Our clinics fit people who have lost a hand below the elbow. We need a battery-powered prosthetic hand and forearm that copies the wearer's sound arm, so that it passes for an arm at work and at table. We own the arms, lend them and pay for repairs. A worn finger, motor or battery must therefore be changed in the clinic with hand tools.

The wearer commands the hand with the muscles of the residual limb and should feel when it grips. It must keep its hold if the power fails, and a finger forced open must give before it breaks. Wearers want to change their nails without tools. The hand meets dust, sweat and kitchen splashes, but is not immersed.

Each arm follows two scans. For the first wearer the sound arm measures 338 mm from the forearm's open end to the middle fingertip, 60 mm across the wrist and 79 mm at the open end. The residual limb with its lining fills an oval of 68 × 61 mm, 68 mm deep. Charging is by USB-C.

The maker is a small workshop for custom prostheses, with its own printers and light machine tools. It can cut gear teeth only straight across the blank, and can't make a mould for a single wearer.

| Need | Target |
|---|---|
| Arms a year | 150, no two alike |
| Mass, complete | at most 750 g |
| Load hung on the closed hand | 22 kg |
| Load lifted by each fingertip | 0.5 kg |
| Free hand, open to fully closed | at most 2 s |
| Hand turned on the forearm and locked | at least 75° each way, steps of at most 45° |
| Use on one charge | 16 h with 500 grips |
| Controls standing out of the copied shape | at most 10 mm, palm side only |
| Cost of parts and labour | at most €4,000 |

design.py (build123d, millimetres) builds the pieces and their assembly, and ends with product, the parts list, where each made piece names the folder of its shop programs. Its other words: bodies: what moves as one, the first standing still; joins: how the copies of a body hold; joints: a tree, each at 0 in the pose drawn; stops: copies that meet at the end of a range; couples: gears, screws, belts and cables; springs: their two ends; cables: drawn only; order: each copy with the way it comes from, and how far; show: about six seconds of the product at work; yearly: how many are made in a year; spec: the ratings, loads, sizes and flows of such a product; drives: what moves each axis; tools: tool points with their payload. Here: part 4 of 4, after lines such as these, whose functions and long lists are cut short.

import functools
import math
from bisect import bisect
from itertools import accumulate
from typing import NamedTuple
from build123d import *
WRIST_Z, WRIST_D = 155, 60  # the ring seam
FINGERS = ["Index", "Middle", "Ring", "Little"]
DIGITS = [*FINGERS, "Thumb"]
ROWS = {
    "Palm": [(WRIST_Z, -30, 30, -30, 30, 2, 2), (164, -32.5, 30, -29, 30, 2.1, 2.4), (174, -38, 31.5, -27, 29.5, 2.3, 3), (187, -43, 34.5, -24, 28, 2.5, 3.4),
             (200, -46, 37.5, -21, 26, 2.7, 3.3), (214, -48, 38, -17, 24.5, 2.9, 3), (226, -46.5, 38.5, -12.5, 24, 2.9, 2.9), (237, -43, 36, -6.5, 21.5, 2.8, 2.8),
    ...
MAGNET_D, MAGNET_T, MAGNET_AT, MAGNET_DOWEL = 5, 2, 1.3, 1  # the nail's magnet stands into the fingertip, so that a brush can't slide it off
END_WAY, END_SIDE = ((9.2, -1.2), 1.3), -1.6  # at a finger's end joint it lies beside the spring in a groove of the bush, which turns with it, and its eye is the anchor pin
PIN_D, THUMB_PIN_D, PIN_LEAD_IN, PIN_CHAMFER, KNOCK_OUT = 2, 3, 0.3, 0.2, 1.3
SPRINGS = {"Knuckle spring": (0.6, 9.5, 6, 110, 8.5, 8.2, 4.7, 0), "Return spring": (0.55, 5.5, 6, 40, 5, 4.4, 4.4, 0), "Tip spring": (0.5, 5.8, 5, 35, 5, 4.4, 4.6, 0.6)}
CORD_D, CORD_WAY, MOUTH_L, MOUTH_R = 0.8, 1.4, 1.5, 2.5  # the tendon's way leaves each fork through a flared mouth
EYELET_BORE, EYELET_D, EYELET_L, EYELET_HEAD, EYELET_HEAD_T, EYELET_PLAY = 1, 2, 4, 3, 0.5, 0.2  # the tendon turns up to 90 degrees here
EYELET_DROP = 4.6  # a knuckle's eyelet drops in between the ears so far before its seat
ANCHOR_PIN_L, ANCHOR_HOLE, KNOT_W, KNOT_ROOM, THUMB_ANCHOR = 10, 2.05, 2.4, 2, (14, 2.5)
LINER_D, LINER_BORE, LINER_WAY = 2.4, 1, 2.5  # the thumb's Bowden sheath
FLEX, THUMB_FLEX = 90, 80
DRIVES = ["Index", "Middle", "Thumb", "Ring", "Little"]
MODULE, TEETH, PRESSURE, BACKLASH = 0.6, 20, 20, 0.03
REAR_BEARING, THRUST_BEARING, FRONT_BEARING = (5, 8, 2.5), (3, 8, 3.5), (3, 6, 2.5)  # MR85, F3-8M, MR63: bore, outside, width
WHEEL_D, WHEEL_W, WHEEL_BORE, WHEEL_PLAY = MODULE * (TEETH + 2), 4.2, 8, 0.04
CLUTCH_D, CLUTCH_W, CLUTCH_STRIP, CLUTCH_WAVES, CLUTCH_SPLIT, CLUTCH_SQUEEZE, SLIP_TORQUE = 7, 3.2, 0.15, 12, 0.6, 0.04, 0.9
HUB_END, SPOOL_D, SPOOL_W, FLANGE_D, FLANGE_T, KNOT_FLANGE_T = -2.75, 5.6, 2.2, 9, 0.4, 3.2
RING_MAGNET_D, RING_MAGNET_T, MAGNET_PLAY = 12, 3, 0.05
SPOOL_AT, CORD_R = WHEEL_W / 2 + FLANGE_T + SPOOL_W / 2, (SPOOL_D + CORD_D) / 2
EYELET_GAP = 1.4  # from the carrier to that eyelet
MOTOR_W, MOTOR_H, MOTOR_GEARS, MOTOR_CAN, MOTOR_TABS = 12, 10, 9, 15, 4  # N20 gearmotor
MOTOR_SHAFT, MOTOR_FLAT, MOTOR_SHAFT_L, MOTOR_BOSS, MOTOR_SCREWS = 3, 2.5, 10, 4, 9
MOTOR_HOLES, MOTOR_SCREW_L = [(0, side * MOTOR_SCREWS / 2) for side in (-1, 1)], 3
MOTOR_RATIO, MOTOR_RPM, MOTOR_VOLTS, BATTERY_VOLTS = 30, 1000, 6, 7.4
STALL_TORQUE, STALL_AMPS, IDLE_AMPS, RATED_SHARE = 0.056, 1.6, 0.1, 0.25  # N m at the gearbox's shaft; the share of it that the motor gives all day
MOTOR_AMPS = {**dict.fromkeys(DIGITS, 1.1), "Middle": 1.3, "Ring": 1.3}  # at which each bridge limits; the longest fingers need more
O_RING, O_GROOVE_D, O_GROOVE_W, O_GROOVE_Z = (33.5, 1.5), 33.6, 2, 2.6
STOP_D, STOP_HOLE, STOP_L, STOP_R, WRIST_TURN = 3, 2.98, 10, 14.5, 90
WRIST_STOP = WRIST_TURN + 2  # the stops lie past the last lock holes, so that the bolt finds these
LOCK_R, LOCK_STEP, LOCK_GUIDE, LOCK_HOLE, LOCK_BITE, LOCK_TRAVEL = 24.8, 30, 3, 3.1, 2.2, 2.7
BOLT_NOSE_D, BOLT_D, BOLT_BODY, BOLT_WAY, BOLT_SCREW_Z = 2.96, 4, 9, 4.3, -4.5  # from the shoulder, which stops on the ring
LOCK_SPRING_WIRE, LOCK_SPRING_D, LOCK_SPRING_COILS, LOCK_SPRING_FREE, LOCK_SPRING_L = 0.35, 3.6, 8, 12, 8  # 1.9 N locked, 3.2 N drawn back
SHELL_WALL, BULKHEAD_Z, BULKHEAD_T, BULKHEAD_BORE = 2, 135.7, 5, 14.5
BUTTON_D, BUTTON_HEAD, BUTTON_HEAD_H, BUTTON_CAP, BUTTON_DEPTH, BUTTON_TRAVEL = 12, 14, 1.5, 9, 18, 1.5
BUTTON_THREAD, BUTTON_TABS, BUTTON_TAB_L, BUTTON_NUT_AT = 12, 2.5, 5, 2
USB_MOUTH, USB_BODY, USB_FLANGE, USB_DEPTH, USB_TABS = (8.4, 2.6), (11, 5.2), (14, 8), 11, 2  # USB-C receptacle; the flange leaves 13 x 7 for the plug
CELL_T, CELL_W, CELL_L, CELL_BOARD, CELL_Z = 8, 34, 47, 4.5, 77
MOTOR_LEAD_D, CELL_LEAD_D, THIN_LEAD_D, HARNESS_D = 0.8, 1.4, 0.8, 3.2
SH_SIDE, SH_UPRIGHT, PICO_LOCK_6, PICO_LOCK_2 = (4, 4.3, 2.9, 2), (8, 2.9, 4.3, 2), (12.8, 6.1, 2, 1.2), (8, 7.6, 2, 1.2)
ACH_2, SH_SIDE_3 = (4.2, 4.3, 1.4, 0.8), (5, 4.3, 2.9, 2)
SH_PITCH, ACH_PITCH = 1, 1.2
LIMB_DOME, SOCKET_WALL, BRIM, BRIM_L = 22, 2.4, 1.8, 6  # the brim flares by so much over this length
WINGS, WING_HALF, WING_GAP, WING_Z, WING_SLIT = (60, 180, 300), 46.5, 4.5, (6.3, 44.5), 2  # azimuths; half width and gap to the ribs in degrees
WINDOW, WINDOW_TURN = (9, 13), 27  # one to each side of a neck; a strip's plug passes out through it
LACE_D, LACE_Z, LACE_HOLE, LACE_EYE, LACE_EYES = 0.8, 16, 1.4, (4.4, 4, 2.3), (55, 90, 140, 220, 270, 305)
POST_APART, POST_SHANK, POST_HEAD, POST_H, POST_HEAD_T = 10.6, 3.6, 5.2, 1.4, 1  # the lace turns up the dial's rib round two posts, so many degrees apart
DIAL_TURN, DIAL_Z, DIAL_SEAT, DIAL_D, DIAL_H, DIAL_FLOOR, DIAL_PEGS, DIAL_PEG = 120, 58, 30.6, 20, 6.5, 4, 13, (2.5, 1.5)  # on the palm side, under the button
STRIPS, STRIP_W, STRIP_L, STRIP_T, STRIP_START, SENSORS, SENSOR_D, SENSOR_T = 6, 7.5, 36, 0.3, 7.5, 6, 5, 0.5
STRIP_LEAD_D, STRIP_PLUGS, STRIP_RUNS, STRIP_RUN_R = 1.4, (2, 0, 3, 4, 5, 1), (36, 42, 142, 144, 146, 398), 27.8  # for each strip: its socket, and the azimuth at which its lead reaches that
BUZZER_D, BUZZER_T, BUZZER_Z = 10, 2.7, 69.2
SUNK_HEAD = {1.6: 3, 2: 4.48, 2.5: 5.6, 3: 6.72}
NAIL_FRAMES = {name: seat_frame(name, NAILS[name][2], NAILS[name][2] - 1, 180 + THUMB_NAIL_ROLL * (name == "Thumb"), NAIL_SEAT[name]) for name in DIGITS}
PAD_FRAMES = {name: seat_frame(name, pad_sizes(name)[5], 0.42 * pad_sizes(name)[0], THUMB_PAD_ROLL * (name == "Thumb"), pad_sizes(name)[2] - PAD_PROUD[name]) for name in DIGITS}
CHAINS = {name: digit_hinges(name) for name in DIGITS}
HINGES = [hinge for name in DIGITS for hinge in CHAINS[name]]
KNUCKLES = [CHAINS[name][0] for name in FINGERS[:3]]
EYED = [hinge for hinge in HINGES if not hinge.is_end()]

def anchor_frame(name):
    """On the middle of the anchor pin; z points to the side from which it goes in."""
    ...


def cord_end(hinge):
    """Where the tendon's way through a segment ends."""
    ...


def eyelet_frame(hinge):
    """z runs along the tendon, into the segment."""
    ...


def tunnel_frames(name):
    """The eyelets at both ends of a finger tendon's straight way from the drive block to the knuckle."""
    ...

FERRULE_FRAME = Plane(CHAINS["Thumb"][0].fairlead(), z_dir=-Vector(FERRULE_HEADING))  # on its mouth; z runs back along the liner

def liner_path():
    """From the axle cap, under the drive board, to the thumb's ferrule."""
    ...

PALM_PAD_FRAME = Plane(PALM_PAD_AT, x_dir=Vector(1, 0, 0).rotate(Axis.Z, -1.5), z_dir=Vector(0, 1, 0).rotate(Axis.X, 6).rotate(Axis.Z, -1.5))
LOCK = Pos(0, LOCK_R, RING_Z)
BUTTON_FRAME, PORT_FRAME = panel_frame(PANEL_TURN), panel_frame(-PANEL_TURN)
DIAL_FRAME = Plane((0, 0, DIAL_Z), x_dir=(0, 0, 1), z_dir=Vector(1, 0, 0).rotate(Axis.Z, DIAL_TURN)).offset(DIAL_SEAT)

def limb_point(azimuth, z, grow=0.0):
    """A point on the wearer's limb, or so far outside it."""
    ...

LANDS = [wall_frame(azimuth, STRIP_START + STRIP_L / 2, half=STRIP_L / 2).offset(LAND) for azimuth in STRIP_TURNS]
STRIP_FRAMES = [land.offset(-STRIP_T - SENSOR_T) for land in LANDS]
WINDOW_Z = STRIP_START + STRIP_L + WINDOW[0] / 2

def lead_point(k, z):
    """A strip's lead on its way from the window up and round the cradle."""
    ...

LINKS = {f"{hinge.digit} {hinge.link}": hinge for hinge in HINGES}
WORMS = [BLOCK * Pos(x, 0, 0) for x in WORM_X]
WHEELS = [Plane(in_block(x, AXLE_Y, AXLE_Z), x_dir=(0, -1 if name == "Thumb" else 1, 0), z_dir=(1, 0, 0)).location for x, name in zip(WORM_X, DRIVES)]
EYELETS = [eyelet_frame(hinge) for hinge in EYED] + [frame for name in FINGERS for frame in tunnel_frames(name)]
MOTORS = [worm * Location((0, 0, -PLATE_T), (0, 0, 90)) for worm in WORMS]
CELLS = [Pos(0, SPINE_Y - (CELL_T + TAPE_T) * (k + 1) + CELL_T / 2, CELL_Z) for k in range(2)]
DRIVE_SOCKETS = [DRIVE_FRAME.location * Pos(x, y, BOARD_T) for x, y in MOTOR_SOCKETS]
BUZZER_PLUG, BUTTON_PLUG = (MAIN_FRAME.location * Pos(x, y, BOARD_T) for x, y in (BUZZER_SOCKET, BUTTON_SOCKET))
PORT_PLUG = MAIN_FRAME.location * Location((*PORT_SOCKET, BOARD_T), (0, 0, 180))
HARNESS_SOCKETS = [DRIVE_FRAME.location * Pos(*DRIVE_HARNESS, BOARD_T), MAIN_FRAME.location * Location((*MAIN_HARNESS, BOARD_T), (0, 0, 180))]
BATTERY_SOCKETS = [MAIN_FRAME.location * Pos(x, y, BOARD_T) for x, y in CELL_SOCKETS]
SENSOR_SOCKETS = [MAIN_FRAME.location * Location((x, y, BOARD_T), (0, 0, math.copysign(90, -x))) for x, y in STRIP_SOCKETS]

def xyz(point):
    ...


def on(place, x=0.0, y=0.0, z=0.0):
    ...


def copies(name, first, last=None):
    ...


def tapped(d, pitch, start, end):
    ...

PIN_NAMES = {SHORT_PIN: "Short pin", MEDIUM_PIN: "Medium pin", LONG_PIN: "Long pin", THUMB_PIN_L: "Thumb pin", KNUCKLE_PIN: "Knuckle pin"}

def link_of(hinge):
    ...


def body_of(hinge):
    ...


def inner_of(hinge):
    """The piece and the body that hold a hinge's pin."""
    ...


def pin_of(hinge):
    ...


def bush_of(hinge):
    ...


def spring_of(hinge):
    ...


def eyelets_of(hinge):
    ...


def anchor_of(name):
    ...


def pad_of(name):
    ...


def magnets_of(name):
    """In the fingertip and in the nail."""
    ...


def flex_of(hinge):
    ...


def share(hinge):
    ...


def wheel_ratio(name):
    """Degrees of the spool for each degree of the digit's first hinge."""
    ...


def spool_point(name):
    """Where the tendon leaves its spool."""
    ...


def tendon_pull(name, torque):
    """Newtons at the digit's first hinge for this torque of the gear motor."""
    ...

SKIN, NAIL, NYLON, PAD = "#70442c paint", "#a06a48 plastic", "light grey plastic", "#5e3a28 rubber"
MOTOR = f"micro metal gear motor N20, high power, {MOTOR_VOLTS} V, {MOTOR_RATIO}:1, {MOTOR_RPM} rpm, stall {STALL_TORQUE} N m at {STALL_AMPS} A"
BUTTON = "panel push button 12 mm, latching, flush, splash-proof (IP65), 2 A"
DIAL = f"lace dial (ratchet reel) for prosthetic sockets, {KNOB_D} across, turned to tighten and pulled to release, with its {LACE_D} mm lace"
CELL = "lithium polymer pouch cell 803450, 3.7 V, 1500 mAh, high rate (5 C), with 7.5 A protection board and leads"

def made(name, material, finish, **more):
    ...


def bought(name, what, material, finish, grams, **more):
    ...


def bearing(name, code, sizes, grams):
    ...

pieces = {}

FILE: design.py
for entry in [
    *[made(name, "PA12", SKIN) for name in ("Forearm", "Palm", "Palm cover", "Lock slider", *LINKS)],
    *[made(f"{name} nail", "resin", NAIL) for name in DIGITS],
    *[made(name, "PA12", NYLON) for name in ("Socket", "Cradle")],
    *[made(name, "rubber NBR", PAD) for name in ("Finger pad", "Thumb pad", "Palm pad")],
    made("Gasket", "silicone", "black rubber"),
    made("Liner seal", "rubber NBR", "black rubber"),
    made("Socket liner", "foam", "black foam"),
    *[made(name, "aluminium 6061-T6", "anodised aluminium") for name in ("Carrier", "Axle cap", "Wrist plate", "Wrist ring", "Wrist retainer")],
    made("Motor plate", "aluminium 5052-H32", "aluminium"),
    *[made(name, "acetal (POM)", "white plastic") for name in ("Wrist bush", "Cable sleeve", "Thrust washer")],
    *[made(name, "acetal (POM)", "dark grey plastic") for name in ("Bush", "Knuckle bush", "Tip bush", "Thumb bush")],
    made("Board insulator", "PET", "clear"),
    *[made(name, "stainless steel 303", "stainless steel") for name in ("Lock bolt", "Ferrule")],
    made("Worm", "case-hardening steel 16MnCr5", "bright steel"),
    *[made(name, "stainless steel 420", "stainless steel") for name in ("Axle", *PIN_NAMES.values())],
    *[made(name, "phosphor bronze", "bronze") for name in ("Worm wheel", "Spool")],
    *[made(name, "stainless spring steel 301", "stainless steel", flexible=True) for name in SPRINGS],
    made("Lock spring", "stainless steel 304", "stainless steel"),
    *[made(name, "FR4", "green plastic") for name in ("Drive board", "Main board")],
    bought("Motor", MOTOR, "steel", "zinc steel", 8.5, threads=[tapped(1.6, 0.35, (x, 0, 0), (x, 0, -1.5)) for x in (-MOTOR_SCREWS / 2, MOTOR_SCREWS / 2)]),
    bought("Motor shaft", MOTOR, "steel", "steel", 1.5),
    bearing("Rear bearing", "ball bearing MR85ZZ", REAR_BEARING, 0.4),
    bearing("Front bearing", "ball bearing MR63ZZ", FRONT_BEARING, 0.3),
    bearing("Thrust bearing", "thrust ball bearing F3-8M", THRUST_BEARING, 0.8),
    bought("Encoder magnet", f"ring magnet {RING_MAGNET_D} x {FLANGE_D} x {RING_MAGNET_T}, magnetised across, neodymium", "neodymium", "nickel", 1.1),
    bought("Tolerance ring", f"tolerance ring for slip clutches, {CLUTCH_D} x {WHEEL_BORE} x {CLUTCH_W}, slips at {SLIP_TORQUE} N m", "stainless spring steel", "stainless steel", 0.1, flexible=True),
    bought("Eyelet", "flanged ceramic thread guide, bore 1, shank 2, head 3, 4 long", "alumina", "white ceramic", 0.04),
    bought("Stop pin", f"hardened dowel pin {STOP_D} m6 x {STOP_L}, steel, ISO 8734", "hardened steel, 60 HRC", "ground steel", 0.55),
    bought("Thumb liner", f"Bowden sheath {LINER_D} x {LINER_BORE}, close-wound stainless steel lined with PTFE, cut from the reel", "stainless steel", "stainless steel", 1, flexible=True),
    bought("Dial body", DIAL, "PA6-GF30", "#70442c plastic", 3.2),
    bought("Dial knob", DIAL, "PA6-GF30", "#70442c plastic", 2),
    bought("Elbow cuff", "triceps cuff for below-elbow prostheses, padded hook-and-loop band 50 high, with two adjustable 10 mm webbing straps that end in plates 25 wide, drilled for M2",
           "polyester webbing", "black foam", 45),
    bought("Button body", BUTTON, "stainless steel 304", "stainless steel", 5, threads=[{**tapped(BUTTON_D, 0.75, (0, 0, 0), (0, 0, -BUTTON_THREAD)), "male": True}]),
    bought("Button", BUTTON, "stainless steel 304", "stainless steel", 0.8),
    bought("Button nut", BUTTON, "nickel brass", "nickel", 1.1, threads=[tapped(BUTTON_D, 0.75, (0, 0, -BUTTON_NUT_AT), (0, 0, -BUTTON_NUT_AT - 3))]),
    bought("Charging port", "USB-C panel socket, snap-in, splash-proof with its mouth open, 5 V 3 A, with CC resistors", "PA6", "black plastic", 1.6),
    bought("Cell", CELL, "foil pouch, lithium polymer", "silver foil", 27.2),
    bought("Cell protection", CELL, "circuit board under polyimide tape", "yellow tape", 0.85),
    bought("Foam tape", "double-sided foam tape pad 40 x 25 x 0.5", "foam", "black foam", 0.15),
    bought("Sensor strip", "force sensor strip, 6 cells with multiplexer, 3.3 V, 6-core lead", "polyimide", "#c98a2b plastic", 0.6),
    bought("Vibration motor", "coin vibration motor 10 x 2.7, 3 V 80 mA", "steel", "nickel", 0.9),
    bought("Lead socket", "JST SH 2-way side-entry socket with its plug, 1 A", "PA6", "beige plastic", 0.07),
    bought("Button socket", "JST SH 3-way side-entry socket with its plug, 1 A", "PA6", "beige plastic", 0.09),
    bought("Motor socket", "JST ACH 2-way socket with its plug, 2 A", "PA6", "beige plastic", 0.05),
    bought("Strip socket", "JST SH 6-way top-entry socket with its plug, 1 A", "PA6", "beige plastic", 0.15),
    bought("Harness socket", "Molex Pico-Lock 1.5 6-way socket with its plug, 3.5 A a way", "PA6", "black plastic", 0.3),
    bought("Cell socket", "Molex Pico-Lock 2.0 2-way socket with its plug, 6.5 A", "PA6", "black plastic", 0.25),
    bought("Motor screw", "countersunk socket screw M1.6 x 3", "steel", "blackened steel", 0.05,
           threads=[{**tapped(1.6, 0.35, (0, 0, (1.6 - SUNK_HEAD[1.6]) / 2), (0, 0, -MOTOR_SCREW_L)), "male": True}]),
    {name: {"bought": code} for name, code in {
        "Mount screw": "ISO4762 M2x20", "Cap screw": "ISO4762 M2x12", "Plate screw": "ISO4762 M2x5", "Cover screw": "ISO4762 M2x5", "Cradle screw": "ISO4762 M2x5",
        "Board screw": "ISO4762 M2x4", "Ring screw": "ISO4762 M2.5x12", "Flange screw": "ISO10642 M2.5x6", "Socket screw": "ISO4762 M2x5",
        "Slider screw": "ISO4762 M2x5", "Cuff screw": "ISO4762 M2x5", "Dial screw": "ISO4762 M2.5x8", "Anchor pin": f"ISO2338 {PIN_D}x{ANCHOR_PIN_L}",
        "Retainer screw": "ISO10642 M3x10", "Set screw": "ISO4026 M1.6x2", "Small insert": "INSERT M2x3", "Large insert": "INSERT M2.5x4",
        "Nail magnet": f"MAGNET {MAGNET_D}x{MAGNET_T}", "O-ring": f"ORING {O_RING[0]}x{O_RING[1]}"}.items()},
]:
    pieces |= entry

TUNNEL_EYELETS, WORM_BEARINGS = copies("Eyelet", len(EYED) + 1, len(EYELETS)), ("Rear", "Thrust", "Front")
MAIN_SOCKETS = ["Lead socket-1", "Button socket-1", "Motor socket-6", "Harness socket-2", *copies("Cell socket", 2), *copies("Strip socket", STRIPS)]
bodies = {
    "forearm": ["Forearm-1"],
    "button": ["Button-1"],
    "dial": ["Dial knob-1"],
    "lock": ["Lock bolt-1", "Lock slider-1", "Slider screw-1"],
    "hand": ["Palm-1", "Palm cover-1", "Gasket-1", "Liner seal-1", "Palm pad-1", "Wrist plate-1", "O-ring-1", "Wrist retainer-1", "Cable sleeve-1", "Stop pin-1", "Carrier-1", "Axle-1",
             "Axle cap-1", "Board insulator-1", "Knuckle pin-1", "Drive board-1", "Harness socket-1", "Thumb liner-1", "Ferrule-1", *TUNNEL_EYELETS, *copies("Motor socket", 5),
             *copies("Motor", 5), *copies("Motor plate", 5), *copies("Rear bearing outer", 5), *copies("Front bearing outer", 5), *copies("Thrust bearing outer", 5),
             *copies("Small insert", 8), *copies("Large insert", 4), *copies("Mount screw", 4), *copies("Cap screw", 4), *copies("Plate screw", 10), *copies("Cover screw", 4),
             *copies("Motor screw", 10), *copies("Flange screw", 4), *copies("Retainer screw", 4)]}
# Worms, wheels and axle are greased; all screws go in with a thread locker that suits plastics.
# The seals keep out dust and splashes only: the tendons' ways are greased, and the wrist's two flanges, the port and the button are bedded in silicone.
joins = [
    ["Knuckle pin-1", "Palm-1", "press"], ["Liner seal-1", "Palm-1", "glue"], *[[guide, "Palm-1", "glue"] for guide in ["Ferrule-1", *TUNNEL_EYELETS]],
    *[[bearing, "Wrist ring-1", "press"] for bearing in ("Wrist bush-1", "Thrust washer-1")],
    ["Cable sleeve-1", "Wrist plate-1", "press"], ["Stop pin-1", "Wrist retainer-1", "press"], ["Palm pad-1", "Palm cover-1", "glue"],
    ["Charging port-1", "Forearm-1", "snap"], ["Vibration motor-1", "Socket-1", "glue"],
    *[[layer, "Socket-1", "glue"] for layer in copies("Sensor strip", STRIPS) + copies("Socket liner", STRIPS)],
    ["Foam tape-1", "Cradle-1", "glue"], ["Cell-1", "Foam tape-1", "glue"], ["Foam tape-2", "Cell-1", "glue"], ["Cell-2", "Foam tape-2", "glue"],
    *[[f"Cell protection-{k}", f"Cell-{k}", "glue"] for k in (1, 2)],  # as sold: on the cell's tabs, under adhesive tape
    *[[insert, "Palm-1", "press"] for insert in copies("Small insert", 8) + copies("Large insert", 4)],
    *[[insert, "Socket-1", "press"] for insert in [*copies("Small insert", 9, 10), "Large insert-5"]],
    *[[insert, "Cradle-1", "press"] for insert in copies("Small insert", 11, 14)],
    *[[insert, "Forearm-1", "press"] for insert in copies("Small insert", 15, 22)],
    *[[socket, "Drive board-1", "solder"] for socket in [*copies("Motor socket", 5), "Harness socket-1"]],
    *[[socket, "Main board-1", "solder"] for socket in MAIN_SOCKETS]]
joints = [
    {"name": "wrist lock", "type": "slide", "on": "forearm", "moves": "lock", "at": xyz(LOCK.position), "axis": [0, 0, -1], "range": [0, LOCK_TRAVEL]},
    {"name": "wrist", "type": "hinge", "on": "forearm", "moves": "hand", "at": [0, 0, WRIST_Z], "axis": [0, 0, 1], "range": [-WRIST_STOP, WRIST_STOP],
     "after": {"wrist lock": LOCK_TRAVEL}, "holds_by": ["Lock bolt-1", "Wrist plate-1"]},
    {"name": "button", "type": "slide", "on": "forearm", "moves": "button", "at": xyz(BUTTON_FRAME.origin), "axis": xyz(-BUTTON_FRAME.z_dir), "range": [0, BUTTON_TRAVEL],
     "holds_by": ["Button-1", "Button body-1"]},
    {"name": "dial", "type": "hinge", "on": "forearm", "moves": "dial", "at": xyz(DIAL_FRAME.origin), "axis": xyz(-DIAL_FRAME.z_dir), "holds_by": ["Dial knob-1", "Dial body-1"]}]
stops = [*[{"joint": "wrist", "at": side * WRIST_STOP, "between": ["Stop pin-1", "Forearm-1"]} for side in (-1, 1)],
         {"joint": "wrist lock", "at": 0, "between": ["Lock bolt-1", "Wrist ring-1"]}, {"joint": "wrist lock", "at": LOCK_TRAVEL, "between": ["Lock slider-1", "Forearm-1"]},
         {"joint": "thumb base", "at": FLEX, "between": ["Thumb base-1", "Palm-1"]}]
springs = [{"copy": "Lock spring-1", "from": ["forearm", xyz(on(LOCK, z=-BOLT_BODY - LOCK_SPRING_L))], "to": ["lock", xyz(on(LOCK, z=-BOLT_BODY))]}]
couples, drives = [], []

for hinge in HINGES:
    link, body, (fork, inner), first, coil = f"{link_of(hinge)}-1", body_of(hinge), inner_of(hinge), CHAINS[hinge.digit][0], hinge.spring()
    bodies[body] = [link, bush_of(hinge), *eyelets_of(hinge), spring_of(hinge)]
    joins += [*[[eyelet, link, "glue"] for eyelet in eyelets_of(hinge)], [bush_of(hinge), link, "press"]]
    if hinge not in KNUCKLES:
        bodies[inner].append(pin_of(hinge))
        joins.append([pin_of(hinge), fork, "press"])
    joints.append({"name": body, "type": "hinge", "on": inner, "moves": body, "at": xyz(hinge.frame.origin), "axis": xyz(hinge.frame.z_dir), "range": [0, flex_of(hinge)]})
    stops.append({"joint": body, "at": 0, "between": [link, fork]})
    springs.append({"copy": spring_of(hinge), **{end: [held, xyz(hinge.at(side * coil.leg, -coil.coil / 2, coil.offset + side * coil.half()))]
                                                 for end, held, side in (("from", inner, -1), ("to", body, 1))}})
    if hinge is not first:
        couples.append({"follows": body, "drive": body_of(first), "ratio": share(hinge), "cable": True})

for k, name in enumerate(DRIVES, 1):
    first, last, worm, wheel = CHAINS[name][0], CHAINS[name][-1], f"{name.lower()} worm", f"{name.lower()} wheel"
    in_tip, in_nail = magnets_of(name)
    bodies[body_of(last)] += [f"{name} nail-1", pad_of(name), in_tip, in_nail, anchor_of(name)]
    bodies[worm] = [f"Worm-{k}", f"Motor shaft-{k}", f"Set screw-{k}", *[f"{end} bearing inner-{k}" for end in WORM_BEARINGS]]
    bodies[wheel] = [f"Worm wheel-{k}", f"Spool-{k}", f"Tolerance ring-{k}", f"Encoder magnet-{k}"]
    joins += [[pad_of(name), f"{name} tip-1", "glue"], [in_tip, f"{name} tip-1", "glue"], [in_nail, f"{name} nail-1", "glue"], [in_nail, in_tip, "magnet"],
              [anchor_of(name), f"{name} tip-1", "glue"], [f"Encoder magnet-{k}", f"Spool-{k}", "glue"],
              [f"Tolerance ring-{k}", f"Spool-{k}", "press"], [f"Worm wheel-{k}", f"Tolerance ring-{k}", "press"],
              *[[f"{end} bearing inner-{k}", f"Worm-{k}", "glue"] for end in WORM_BEARINGS], *[[f"{end} bearing outer-{k}", "Carrier-1", "glue"] for end in WORM_BEARINGS]]
    joints += [{"name": wheel, "type": "hinge", "on": "hand", "moves": wheel, "at": xyz(WHEELS[k - 1].position), "axis": [1, 0, 0]},
               {"name": worm, "type": "hinge", "on": "hand", "moves": worm, "at": xyz(WORMS[k - 1].position), "axis": [0, 0, 1]}]
    couples += [{"follows": wheel, "drive": body_of(first), "ratio": wheel_ratio(name), "cable": True},
                {"follows": worm, "drive": wheel, "ratio": TEETH, "between": [f"Worm-{k}", f"Worm wheel-{k}"]}]
    # With the digit straight; the peak is at the bridge's limit, the speed without load at the cells' voltage
    rated, peak = (tendon_pull(name, STALL_TORQUE * part) * first.lever(0) / 1000 for part in (RATED_SHARE, (MOTOR_AMPS[name] - IDLE_AMPS) / (STALL_AMPS - IDLE_AMPS)))
    drives.append({"joint": body_of(first), "by": [f"Motor-{k}", f"Motor shaft-{k}"], "rated": round(rated, 2), "peak": round(peak, 2),
                   "speed": round(6 * MOTOR_RPM * BATTERY_VOLTS / MOTOR_VOLTS / TEETH / wheel_ratio(name))})


def cable(d, finish, *through):
    return {"d": d, "finish": finish, "through": [[body, xyz(point), xyz(Vector(way).normalized())] for body, point, way in through]}


def tendon(name):
    """Braided polyethylene that bears 700 N, from the spool through the palm and past each hinge to the anchor pin."""
    chain, start = CHAINS[name], spool_point(name)
    if name == "Thumb":
        ways = [(liner_path()[0] @ 0, liner_path()[0] % 0), *[(arc @ 1, arc % 1) for arc in liner_path()]]
    else:
        first, last = tunnel_frames(name)
        way = (first.origin - start).normalized()
        ways = [(first.origin - way * EYELET_GAP, way), (first.offset(EYELET_L / 2).origin, first.z_dir), (last.offset(EYELET_L / 2).origin, first.z_dir)]
    # It winds onto the spool; the turns aren't drawn
    through = [(f"{name.lower()} wheel", start, ways[0][0] - start), *[("hand", *way) for way in ways]]
    for hinge in chain:
        eye, way = hinge.at(0, hinge.lever(0), END_SIDE) if hinge.is_end() else hinge.eye(), eyelet_frame(hinge).z_dir if hinge in EYED else hinge.frame.x_dir
        across = (eye - hinge.fairlead()).normalized()
        through += [(inner_of(hinge)[1], hinge.fairlead(), across), *[(body_of(hinge), eye - across * EYELET_HEAD, across)] * (across.get_angle(way) > 45), (body_of(hinge), eye, way)]
        if hinge is not chain[-1]:
            through.append((body_of(hinge), eye + (cord_end(hinge) - eye) * 0.7, way))
    way = (anchor_frame(name).origin - eye).normalized()
    return cable(CORD_D, "white braided cord", *through, (body_of(chain[-1]), anchor_frame(name).origin - way * PIN_D / 2, way))


def plug_end(place, sizes, across=0.0):
    """Where a lead leaves a side-entry plug, and the way into it."""
    return on(place, across, -sizes[1] / 2 - sizes[3], sizes[2] / 2), on(place, y=1) - on(place)


def motor_lead(k, side):
    tab, (end, into) = on(MOTORS[k], side * MOTOR_TABS, 0, -MOTOR_GEARS - MOTOR_CAN - 2.5), plug_end(DRIVE_SOCKETS[k], ACH_2, side * ACH_PITCH / 2)
    return cable(MOTOR_LEAD_D, "red pvc" if side < 0 else "black pvc", ("hand", tab, (0, 1, 0)),
                 ("hand", (tab.X + (end.X - tab.X) / 4 + min(side, 0), 9.5, tab.Z), ((end.X - tab.X) / 10, 1, 0)), ("hand", end, into))


def cell_lead(k, side):
    """Under the cradle and over the socket's end."""
    end, into = plug_end(BATTERY_SOCKETS[k], PICO_LOCK_2, side)
    start, r = on(CELLS[k], end.X), 3.5 * CELL_LEAD_D
    return cable(CELL_LEAD_D, "red pvc" if side < 0 else "black pvc", ("forearm", start, (0, 0, -1)),
                 *[("forearm", (end.X, y, CELL_Z - r), (0, 1, 0)) for y in (start.Y + r, end.Y - r)], ("forearm", end, into))


def sensor_lead(k):
    """Out through the window, then up past the deck and round the cradle."""
    frame, plug, low = STRIP_FRAMES[k], on(SENSOR_SOCKETS[STRIP_PLUGS[k]], z=sum(SH_UPRIGHT[2:])), WINDOW_Z + WINDOW[0] / 2
    turn = [lead_point(k, low + (plug.Z - 7 - low) * t) for t in (0, 0.25, 0.5, 0.75, 1)]
    return cable(STRIP_LEAD_D, "grey pvc", ("forearm", on(frame.location, STRIP_L / 2), frame.x_dir), ("forearm", turn[0], (0, 0, 1)),
                 *[("forearm", point, after - before) for before, point, after in zip(turn, turn[1:], turn[2:])],
                 ("forearm", turn[-1], (0, 0, 1)), ("forearm", plug, (0, -1, 0)))


def lace():
    """From the dial down its rib, round a post, through the eyes of all three wings, and back round the other post."""
    lie, bend = SOCKET_WALL + LACE_HOLE / 2 + 0.1, (POST_SHANK + LACE_D) / 2
    ring = [DIAL_TURN + POST_APART / 2, *range(DIAL_TURN + 20, DIAL_TURN + 350, 20), DIAL_TURN + 360 - POST_APART / 2]
    down, up = ([(on(DIAL_FRAME.location, -DIAL_D / 2, -side, LACE_D), (0, 0, -side)), (limb_point(DIAL_TURN + side * 1.4, WING_Z[1] - 10, lie), (0, 0, -side)),
                 (limb_point(DIAL_TURN + side * 1.4, LACE_Z + bend, lie), (0, 0, -side))][::side] for side in (1, -1))
    round_wings = [(limb_point(azimuth, LACE_Z, lie), limb_point(azimuth + 1, LACE_Z, lie) - limb_point(azimuth - 1, LACE_Z, lie)) for azimuth in ring]
    return cable(LACE_D, "black braided cord", *[("forearm", point, way) for point, way in down + round_wings + up])


def folded(y, runs, low, high):
    """A service loop that starts downward at the first x of runs."""
    return [((x, y, z), (0, 0, way)) for k, x in enumerate(runs) for way in [(-1, 1)[k % 2]] for z in (low, high)[::way]]


def two_leads(start, way, place, sizes, apart, *through):
    return [cable(THIN_LEAD_D, finish, ("forearm", start(side), way), *[("forearm", Vector(point) + Vector(side / 2, 0, 0), heading) for point, heading in through],
                  ("forearm", *plug_end(place, sizes, side * apart / 2))) for side, finish in ((-1, "red pvc"), (1, "black pvc"))]


# Rails:
#   battery   7.4 V, 7.5 A from two cells in series, each with its protection; 6.3 A fuse and a thermistor on the main board
#   motor     7.4 V, 6 A for the second that a grip takes, switched by a P-FET that the button holds on; two cores each way in the harness to the drive board
#   logic     3.3 V, 0.15 A from a regulator on each board, behind the same switch
#   charge    5 V, 0.6 A from the USB-C port to the charger, which balances the cells; the controller blocks motion while it charges
# Motors: each has its own two leads and a bridge of four MOSFETs with a shunt, which the drive board's controller pulses at 20 kHz and holds to 1.1 A, or 1.3 A for middle and ring finger; the worms brake.
# Encoders: five TMAG5170 on the drive board, over the spools' magnets; each takes the angle from the field square to the board and the field along the fingers.
# A spool makes a turn and a half at most; the controller stores the count of turns, and the worm keeps the spool still while the power is off.
# Muscle sensors: six strips, each by a six-core lead to the main board. Vibration motor: low-side switch on the main board. Button: cuts the motor rail.
# Harness, button and port have service loops, so that they are plugged in outside the forearm; all other leads stay within the unit of socket and cradle.
# Port (SH 2-way), button (SH 3-way, on its outer pins) and vibration motor (ACH 2-way) have unlike plugs, so their leads can't be swapped.
cables = [
    *[tendon(name) for name in DIGITS],
    *[motor_lead(k, side) for k in range(len(DRIVES)) for side in (-1, 1)],
    cable(HARNESS_D, "black pvc", ("hand", plug_end(HARNESS_SOCKETS[0], PICO_LOCK_6)[0] + Vector(0, 0.5, 0), (0, 0, -1)), ("hand", (2, 9.5, 169.5), (-0.2, -1, -0.6)),
          ("hand", (0, 0, WRIST_Z), (0, 0, -1)), ("forearm", (0, 0, BULKHEAD_Z + 2), (0, 0, -1)), ("forearm", (-9, 2, 127), (-1, 0.3, -0.7)), ("forearm", (-16, 8, 113), (0, 0.1, -1)),
          ("forearm", (-16, 10, 88), (0, 0, -1)), ("forearm", (-2, 13, 74), (1, 0.2, 0)), ("forearm", (12, 16, 88), (0, 0, 1)), ("forearm", (21.5, 13.5, 120), (0, 0, 1)),
          ("forearm", (12.6, 8.7, 130.4), (-1, -0.54, 0)), ("forearm", *plug_end(HARNESS_SOCKETS[1], PICO_LOCK_6))),
    *[cell_lead(k, side) for k in range(2) for side in (-1, 1)],
    *[sensor_lead(k) for k in range(STRIPS)],
    lace(),
    *two_leads(lambda side: on(BUTTON_FRAME.location, side * BUTTON_TABS, 0, 1 - BUTTON_DEPTH - BUTTON_TAB_L), (1, 0.3, -0.3), BUTTON_PLUG, SH_SIDE_3, 2 * SH_PITCH,
               ((3, 9, 118), (0, 0.3, -1)), *folded(11, (5, -2, -9), 82, 113), ((-6, 8, 72.6), (1, -1, 0))),
    *two_leads(lambda side: on(PORT_FRAME.location, 0, side * USB_TABS, -USB_DEPTH - 2), -PORT_FRAME.z_dir, PORT_PLUG, SH_SIDE, SH_PITCH,
               ((3, 12, 120), (-1, 1, -1.5)), *folded(22, (-10, -3, 4, 11), 84, 106), ((15, 11, 121), (0, 0, 1)), ((14.5, 7.7, 124.4), (0, -1, 0))),
    *two_leads(lambda side: (2 + side / 2, BUZZER_D / 2 - 1.2, BUZZER_Z + BUZZER_T), (0, 0, 1), BUZZER_PLUG, ACH_2, ACH_PITCH),
]


def put(names, way=None, travel=0, **more):
    step = {"put": [names] if isinstance(names, str) else names, **more}
    return step | {"from": xyz(way), "travel": travel} if way is not None else step


def link_group(hinge):
    """A segment with its spring and bush and with all that lies beyond it."""
    name, frame, chain = hinge.digit, hinge.frame, CHAINS[hinge.digit]
    back = -eyelet_frame(hinge).z_dir
    path = [xyz(back * EYELET_DROP), xyz(frame.y_dir * 25)] if hinge in KNUCKLES else [xyz(back * 25)]
    steps = [put(f"{link_of(hinge)}-1"), *[put(eyelet, path=path) for eyelet in eyelets_of(hinge)], put(spring_of(hinge), -frame.x_dir, 25), put(bush_of(hinge), frame.z_dir, 25)]
    if hinge is chain[-1]:
        steps += [put(anchor_of(name), anchor_frame(name).z_dir, 25), put(magnets_of(name)[0], NAIL_FRAMES[name].z_dir, 10), put(pad_of(name), PAD_FRAMES[name].z_dir, 10)]
    else:
        steps += pinned(chain[chain.index(hinge) + 1], 30)
    return {"group": body_of(hinge), "steps": steps}


def pinned(hinge, travel):
    return [put(f"@{body_of(hinge)}", hinge.frame.x_dir, 30), put(pin_of(hinge), hinge.frame.z_dir * hinge.entry(), travel)]


def both_rings(name, k):
    return [f"{name} bearing inner-{k}", f"{name} bearing outer-{k}"]


X, Y, Z = Vector(1, 0, 0), Vector(0, 1, 0), Vector(0, 0, 1)
EACH = range(1, len(DRIVES) + 1)
order = [
    *[link_group(hinge) for name in DIGITS for hinge in CHAINS[name][::-1]],
    *[{"group": f"{name.lower()} nail", "steps": [put(f"{name} nail-1"), put(magnets_of(name)[1], -NAIL_FRAMES[name].z_dir, 10)]} for name in DIGITS],
    *[{"group": f"motor {k}", "steps": [put([f"Motor-{k}", f"Motor shaft-{k}"]), put(f"Motor plate-{k}", Z, 20), put(copies("Motor screw", 2 * k - 1, 2 * k), Z, 15)]} for k in EACH],
    *[{"group": f"worm {k}", "steps": [put(f"Worm-{k}"), put(both_rings("Thrust", k), Z, 10), put(both_rings("Rear", k), -Z, 10)]} for k in EACH],
    {"group": "drive block", "steps": [put("Carrier-1"), *[step for k in EACH for step in (put(f"@worm {k}", -Z, 30), put(both_rings("Front", k), Z, 10), put(f"@motor {k}", -Z, 20))],
                                       put(copies("Set screw", 5), Y, 20), put(copies("Plate screw", 10), -Z, 40)]},
    *[{"group": f"wheel {k}", "steps": [put(f"Spool-{k}"), put(f"Tolerance ring-{k}", -X, 10), put(f"Worm wheel-{k}", -X, 10), put(f"Encoder magnet-{k}", X, 10)]} for k in EACH],
    {"group": "wheels", "steps": [put("Axle-1"), *[put(f"@wheel {k}", X, 75) for k in EACH]]},
    {"group": "drive board", "steps": [put("Drive board-1"), put([*copies("Motor socket", 5), "Harness socket-1"], Y, 10)]},
    {"group": "cover", "steps": [put("Palm cover-1"), put("Palm pad-1", PALM_PAD_FRAME.z_dir, 10)]},
    {"group": "wrist ring", "steps": [put("Wrist ring-1"), put("Wrist bush-1", Z, 15), put("Thrust washer-1", -Z, 15)]},
    {"group": "retainer", "steps": [put("Wrist retainer-1"), put("Stop pin-1", -Z, 15)]},
    {"group": "hand", "steps": [
        put("Palm-1"), put(copies("Small insert", 8), Y, 50), put(copies("Large insert", 4), -Z, 15),
        *[put(eyelet, path=[xyz(frame.z_dir * -out), [0, 30, 0]]) for eyelet, frame, out in zip(TUNNEL_EYELETS, EYELETS[len(EYED):], (8, 4.7) * len(FINGERS))],
        put("Ferrule-1", path=[xyz(FERRULE_FRAME.z_dir * 8), [0, 30, 0]]),
        *[put(f"@{body_of(hinge)}", hinge.frame.x_dir, 30) for hinge in KNUCKLES], put("Knuckle pin-1", -X, 80), *pinned(CHAINS["Little"][0], 30), *pinned(CHAINS["Thumb"][0], 60),
        put("@drive block", Y, 50), put(copies("Mount screw", 4), Y, 50), put("@wheels", Y, 40), put("Axle cap-1", Y, 40),
        put("Gasket-1", Y, 30), put("Liner seal-1", Y, 30), put("Thumb liner-1", in_place="threaded"),
        put("Board insulator-1", Y, 30), put("@drive board", Y, 30), put(copies("Cap screw", 4), Y, 40), put("@cover", Y, 40), put(copies("Cover screw", 4), Y, 30),
        put("Wrist plate-1", -Z, 15), put(copies("Flange screw", 4), -Z, 20), put("O-ring-1", -Z, 15), put("@wrist ring", -Z, 20),
        put("@retainer", -Z, 15), put("Cable sleeve-1", -Z, 25), put(copies("Retainer screw", 4), -Z, 20)]},
    {"group": "main board", "steps": [put("Main board-1"), put(MAIN_SOCKETS, Y, 15)]},
    *[{"group": f"cell {k}", "steps": [put([f"Cell-{k}", f"Cell protection-{k}"]), put(f"Foam tape-{k}", Y, 10)]} for k in (1, 2)],
    {"group": "cradle", "steps": [put("Cradle-1"), put(copies("Small insert", 11, 14), Y, 10), put("@cell 1", -Y, 25), put("@cell 2", -Y, 25), put("@main board", Y, 15),
                                  put(copies("Board screw", 4), Y, 20)]},
    {"group": "socket", "steps": [put("Socket-1"), put(copies("Small insert", 9, 10), Z, 10), put("Large insert-5", DIAL_FRAME.z_dir, 10),
                                  *[put(f"{layer}-{k}", path=[xyz(land.z_dir * 8), [0, 0, -60]]) for k, land in enumerate(LANDS, 1) for layer in ("Sensor strip", "Socket liner")],
                                  put("Vibration motor-1", Z, 10), put("@cradle", Z, 15), put(copies("Cradle screw", 2), Z, 70)]},
    put("Forearm-1"), put(copies("Small insert", 15, 18), -Z, 15), put(copies("Small insert", 19, 20), Y, 15), put(copies("Small insert", 21, 22), -Y, 15),
    put(["Button body-1", "Button-1"], BUTTON_FRAME.z_dir, 30), put("Button nut-1", path=[xyz(BUTTON_FRAME.z_dir * -23), [0, 0, -140]]),
    put("Charging port-1", PORT_FRAME.z_dir, 25), put("Lock spring-1", Z, 35), put("Lock bolt-1", Z, 25),
    put("@hand", Z, 30), put(copies("Ring screw", 4), -Z, 160), put("Lock slider-1", Y, 15), put("Slider screw-1", Y, 15),
    put("@socket", -Z, 145), put(copies("Socket screw", 4), -Z, 15),
    put("Elbow cuff-1", -Z, 125), put(copies("Cuff screw", 2), Y, 15), put(copies("Cuff screw", 3, 4), -Y, 15),
    put(["Dial body-1", "Dial knob-1"], DIAL_FRAME.z_dir, 20), put("Dial screw-1", DIAL_FRAME.z_dir, 20),  # the lace's ends are drawn out and tied to it first
    *[put(f"@{name.lower()} nail", NAIL_FRAMES[name].z_dir, 15) for name in DIGITS],
]


HANGING_KG, FINGERTIP_KG, HOOK_ARM = 22, 0.5, 18  # a handle of 20 mm lies so far from the middle pins of the hooked fingers


def hook_loads(name):
    """A finger's share of the hanging load: on the finger, as the tendon's pull on its anchor, and as torque on the locked worm wheel."""
    newtons, (first, middle, last) = HANGING_KG * 9.81 / len(FINGERS), CHAINS[name]
    pull = newtons * HOOK_ARM / middle.lever(FLEX)
    return [{"on": f"{name} middle-1", "newtons": round(newtons), "way": xyz(first.frame.x_dir)}, {"on": anchor_of(name), "newtons": round(pull), "way": xyz(-last.frame.x_dir)},
            {"joint": f"{name.lower()} wheel", "newton_metres": round(pull * CORD_R / 1000, 2)}]


def grip(seconds, wrist=0, lock=0, **angles):
    return {"move": {"wrist lock": lock, "wrist": wrist, **{f"{name.lower()} base": angles.get(name.lower(), 0) for name in DIGITS}}, "seconds": seconds}


def turn_wrist(start, end):
    """The other hand draws the lock back, turns the wrist and lets go."""
    return [grip(0.1, start, LOCK_TRAVEL), grip(0.5, end, LOCK_TRAVEL), grip(0.1, end)]


product = {
    "name": "Lifelike printed prosthetic hand and forearm",
    "yearly": 150,
    "pieces": pieces, "bodies": bodies, "joins": joins, "joints": joints, "stops": stops, "couples": couples, "springs": springs, "drives": drives,
    "cables": cables, "order": order,
    # A fingertip lifts its load by its motor, for a second, and the worm then holds it. The hanging load lies in the hooked fingers (see spec); here it loads the wrist
    "tools": [{"on": "Palm-1", "at": xyz(PALM_PAD_FRAME.origin), "payload_kg": HANGING_KG},
              *[{"on": pad_of(name), "at": xyz(PAD_FRAMES[name].origin), "payload_kg": FINGERTIP_KG} for name in DIGITS]],
    "show": [*turn_wrist(0, -60), grip(1, -60, index=45, thumb=90), grip(0.4, -60, index=76.5, thumb=90), grip(1, -60), *turn_wrist(-60, 90),
             grip(1, 90, index=65, middle=70, ring=85, little=90, thumb=90), grip(0.8, 90, middle=90, ring=90, little=90, thumb=60), grip(1, 90), *turn_wrist(90, 0)],
    "spec": {"grams": 730, "size": [None, None, ROWS["Middle"][-1][0]], "volts": BATTERY_VOLTS, "loads": [load for name in FINGERS for load in hook_loads(name)]},
}
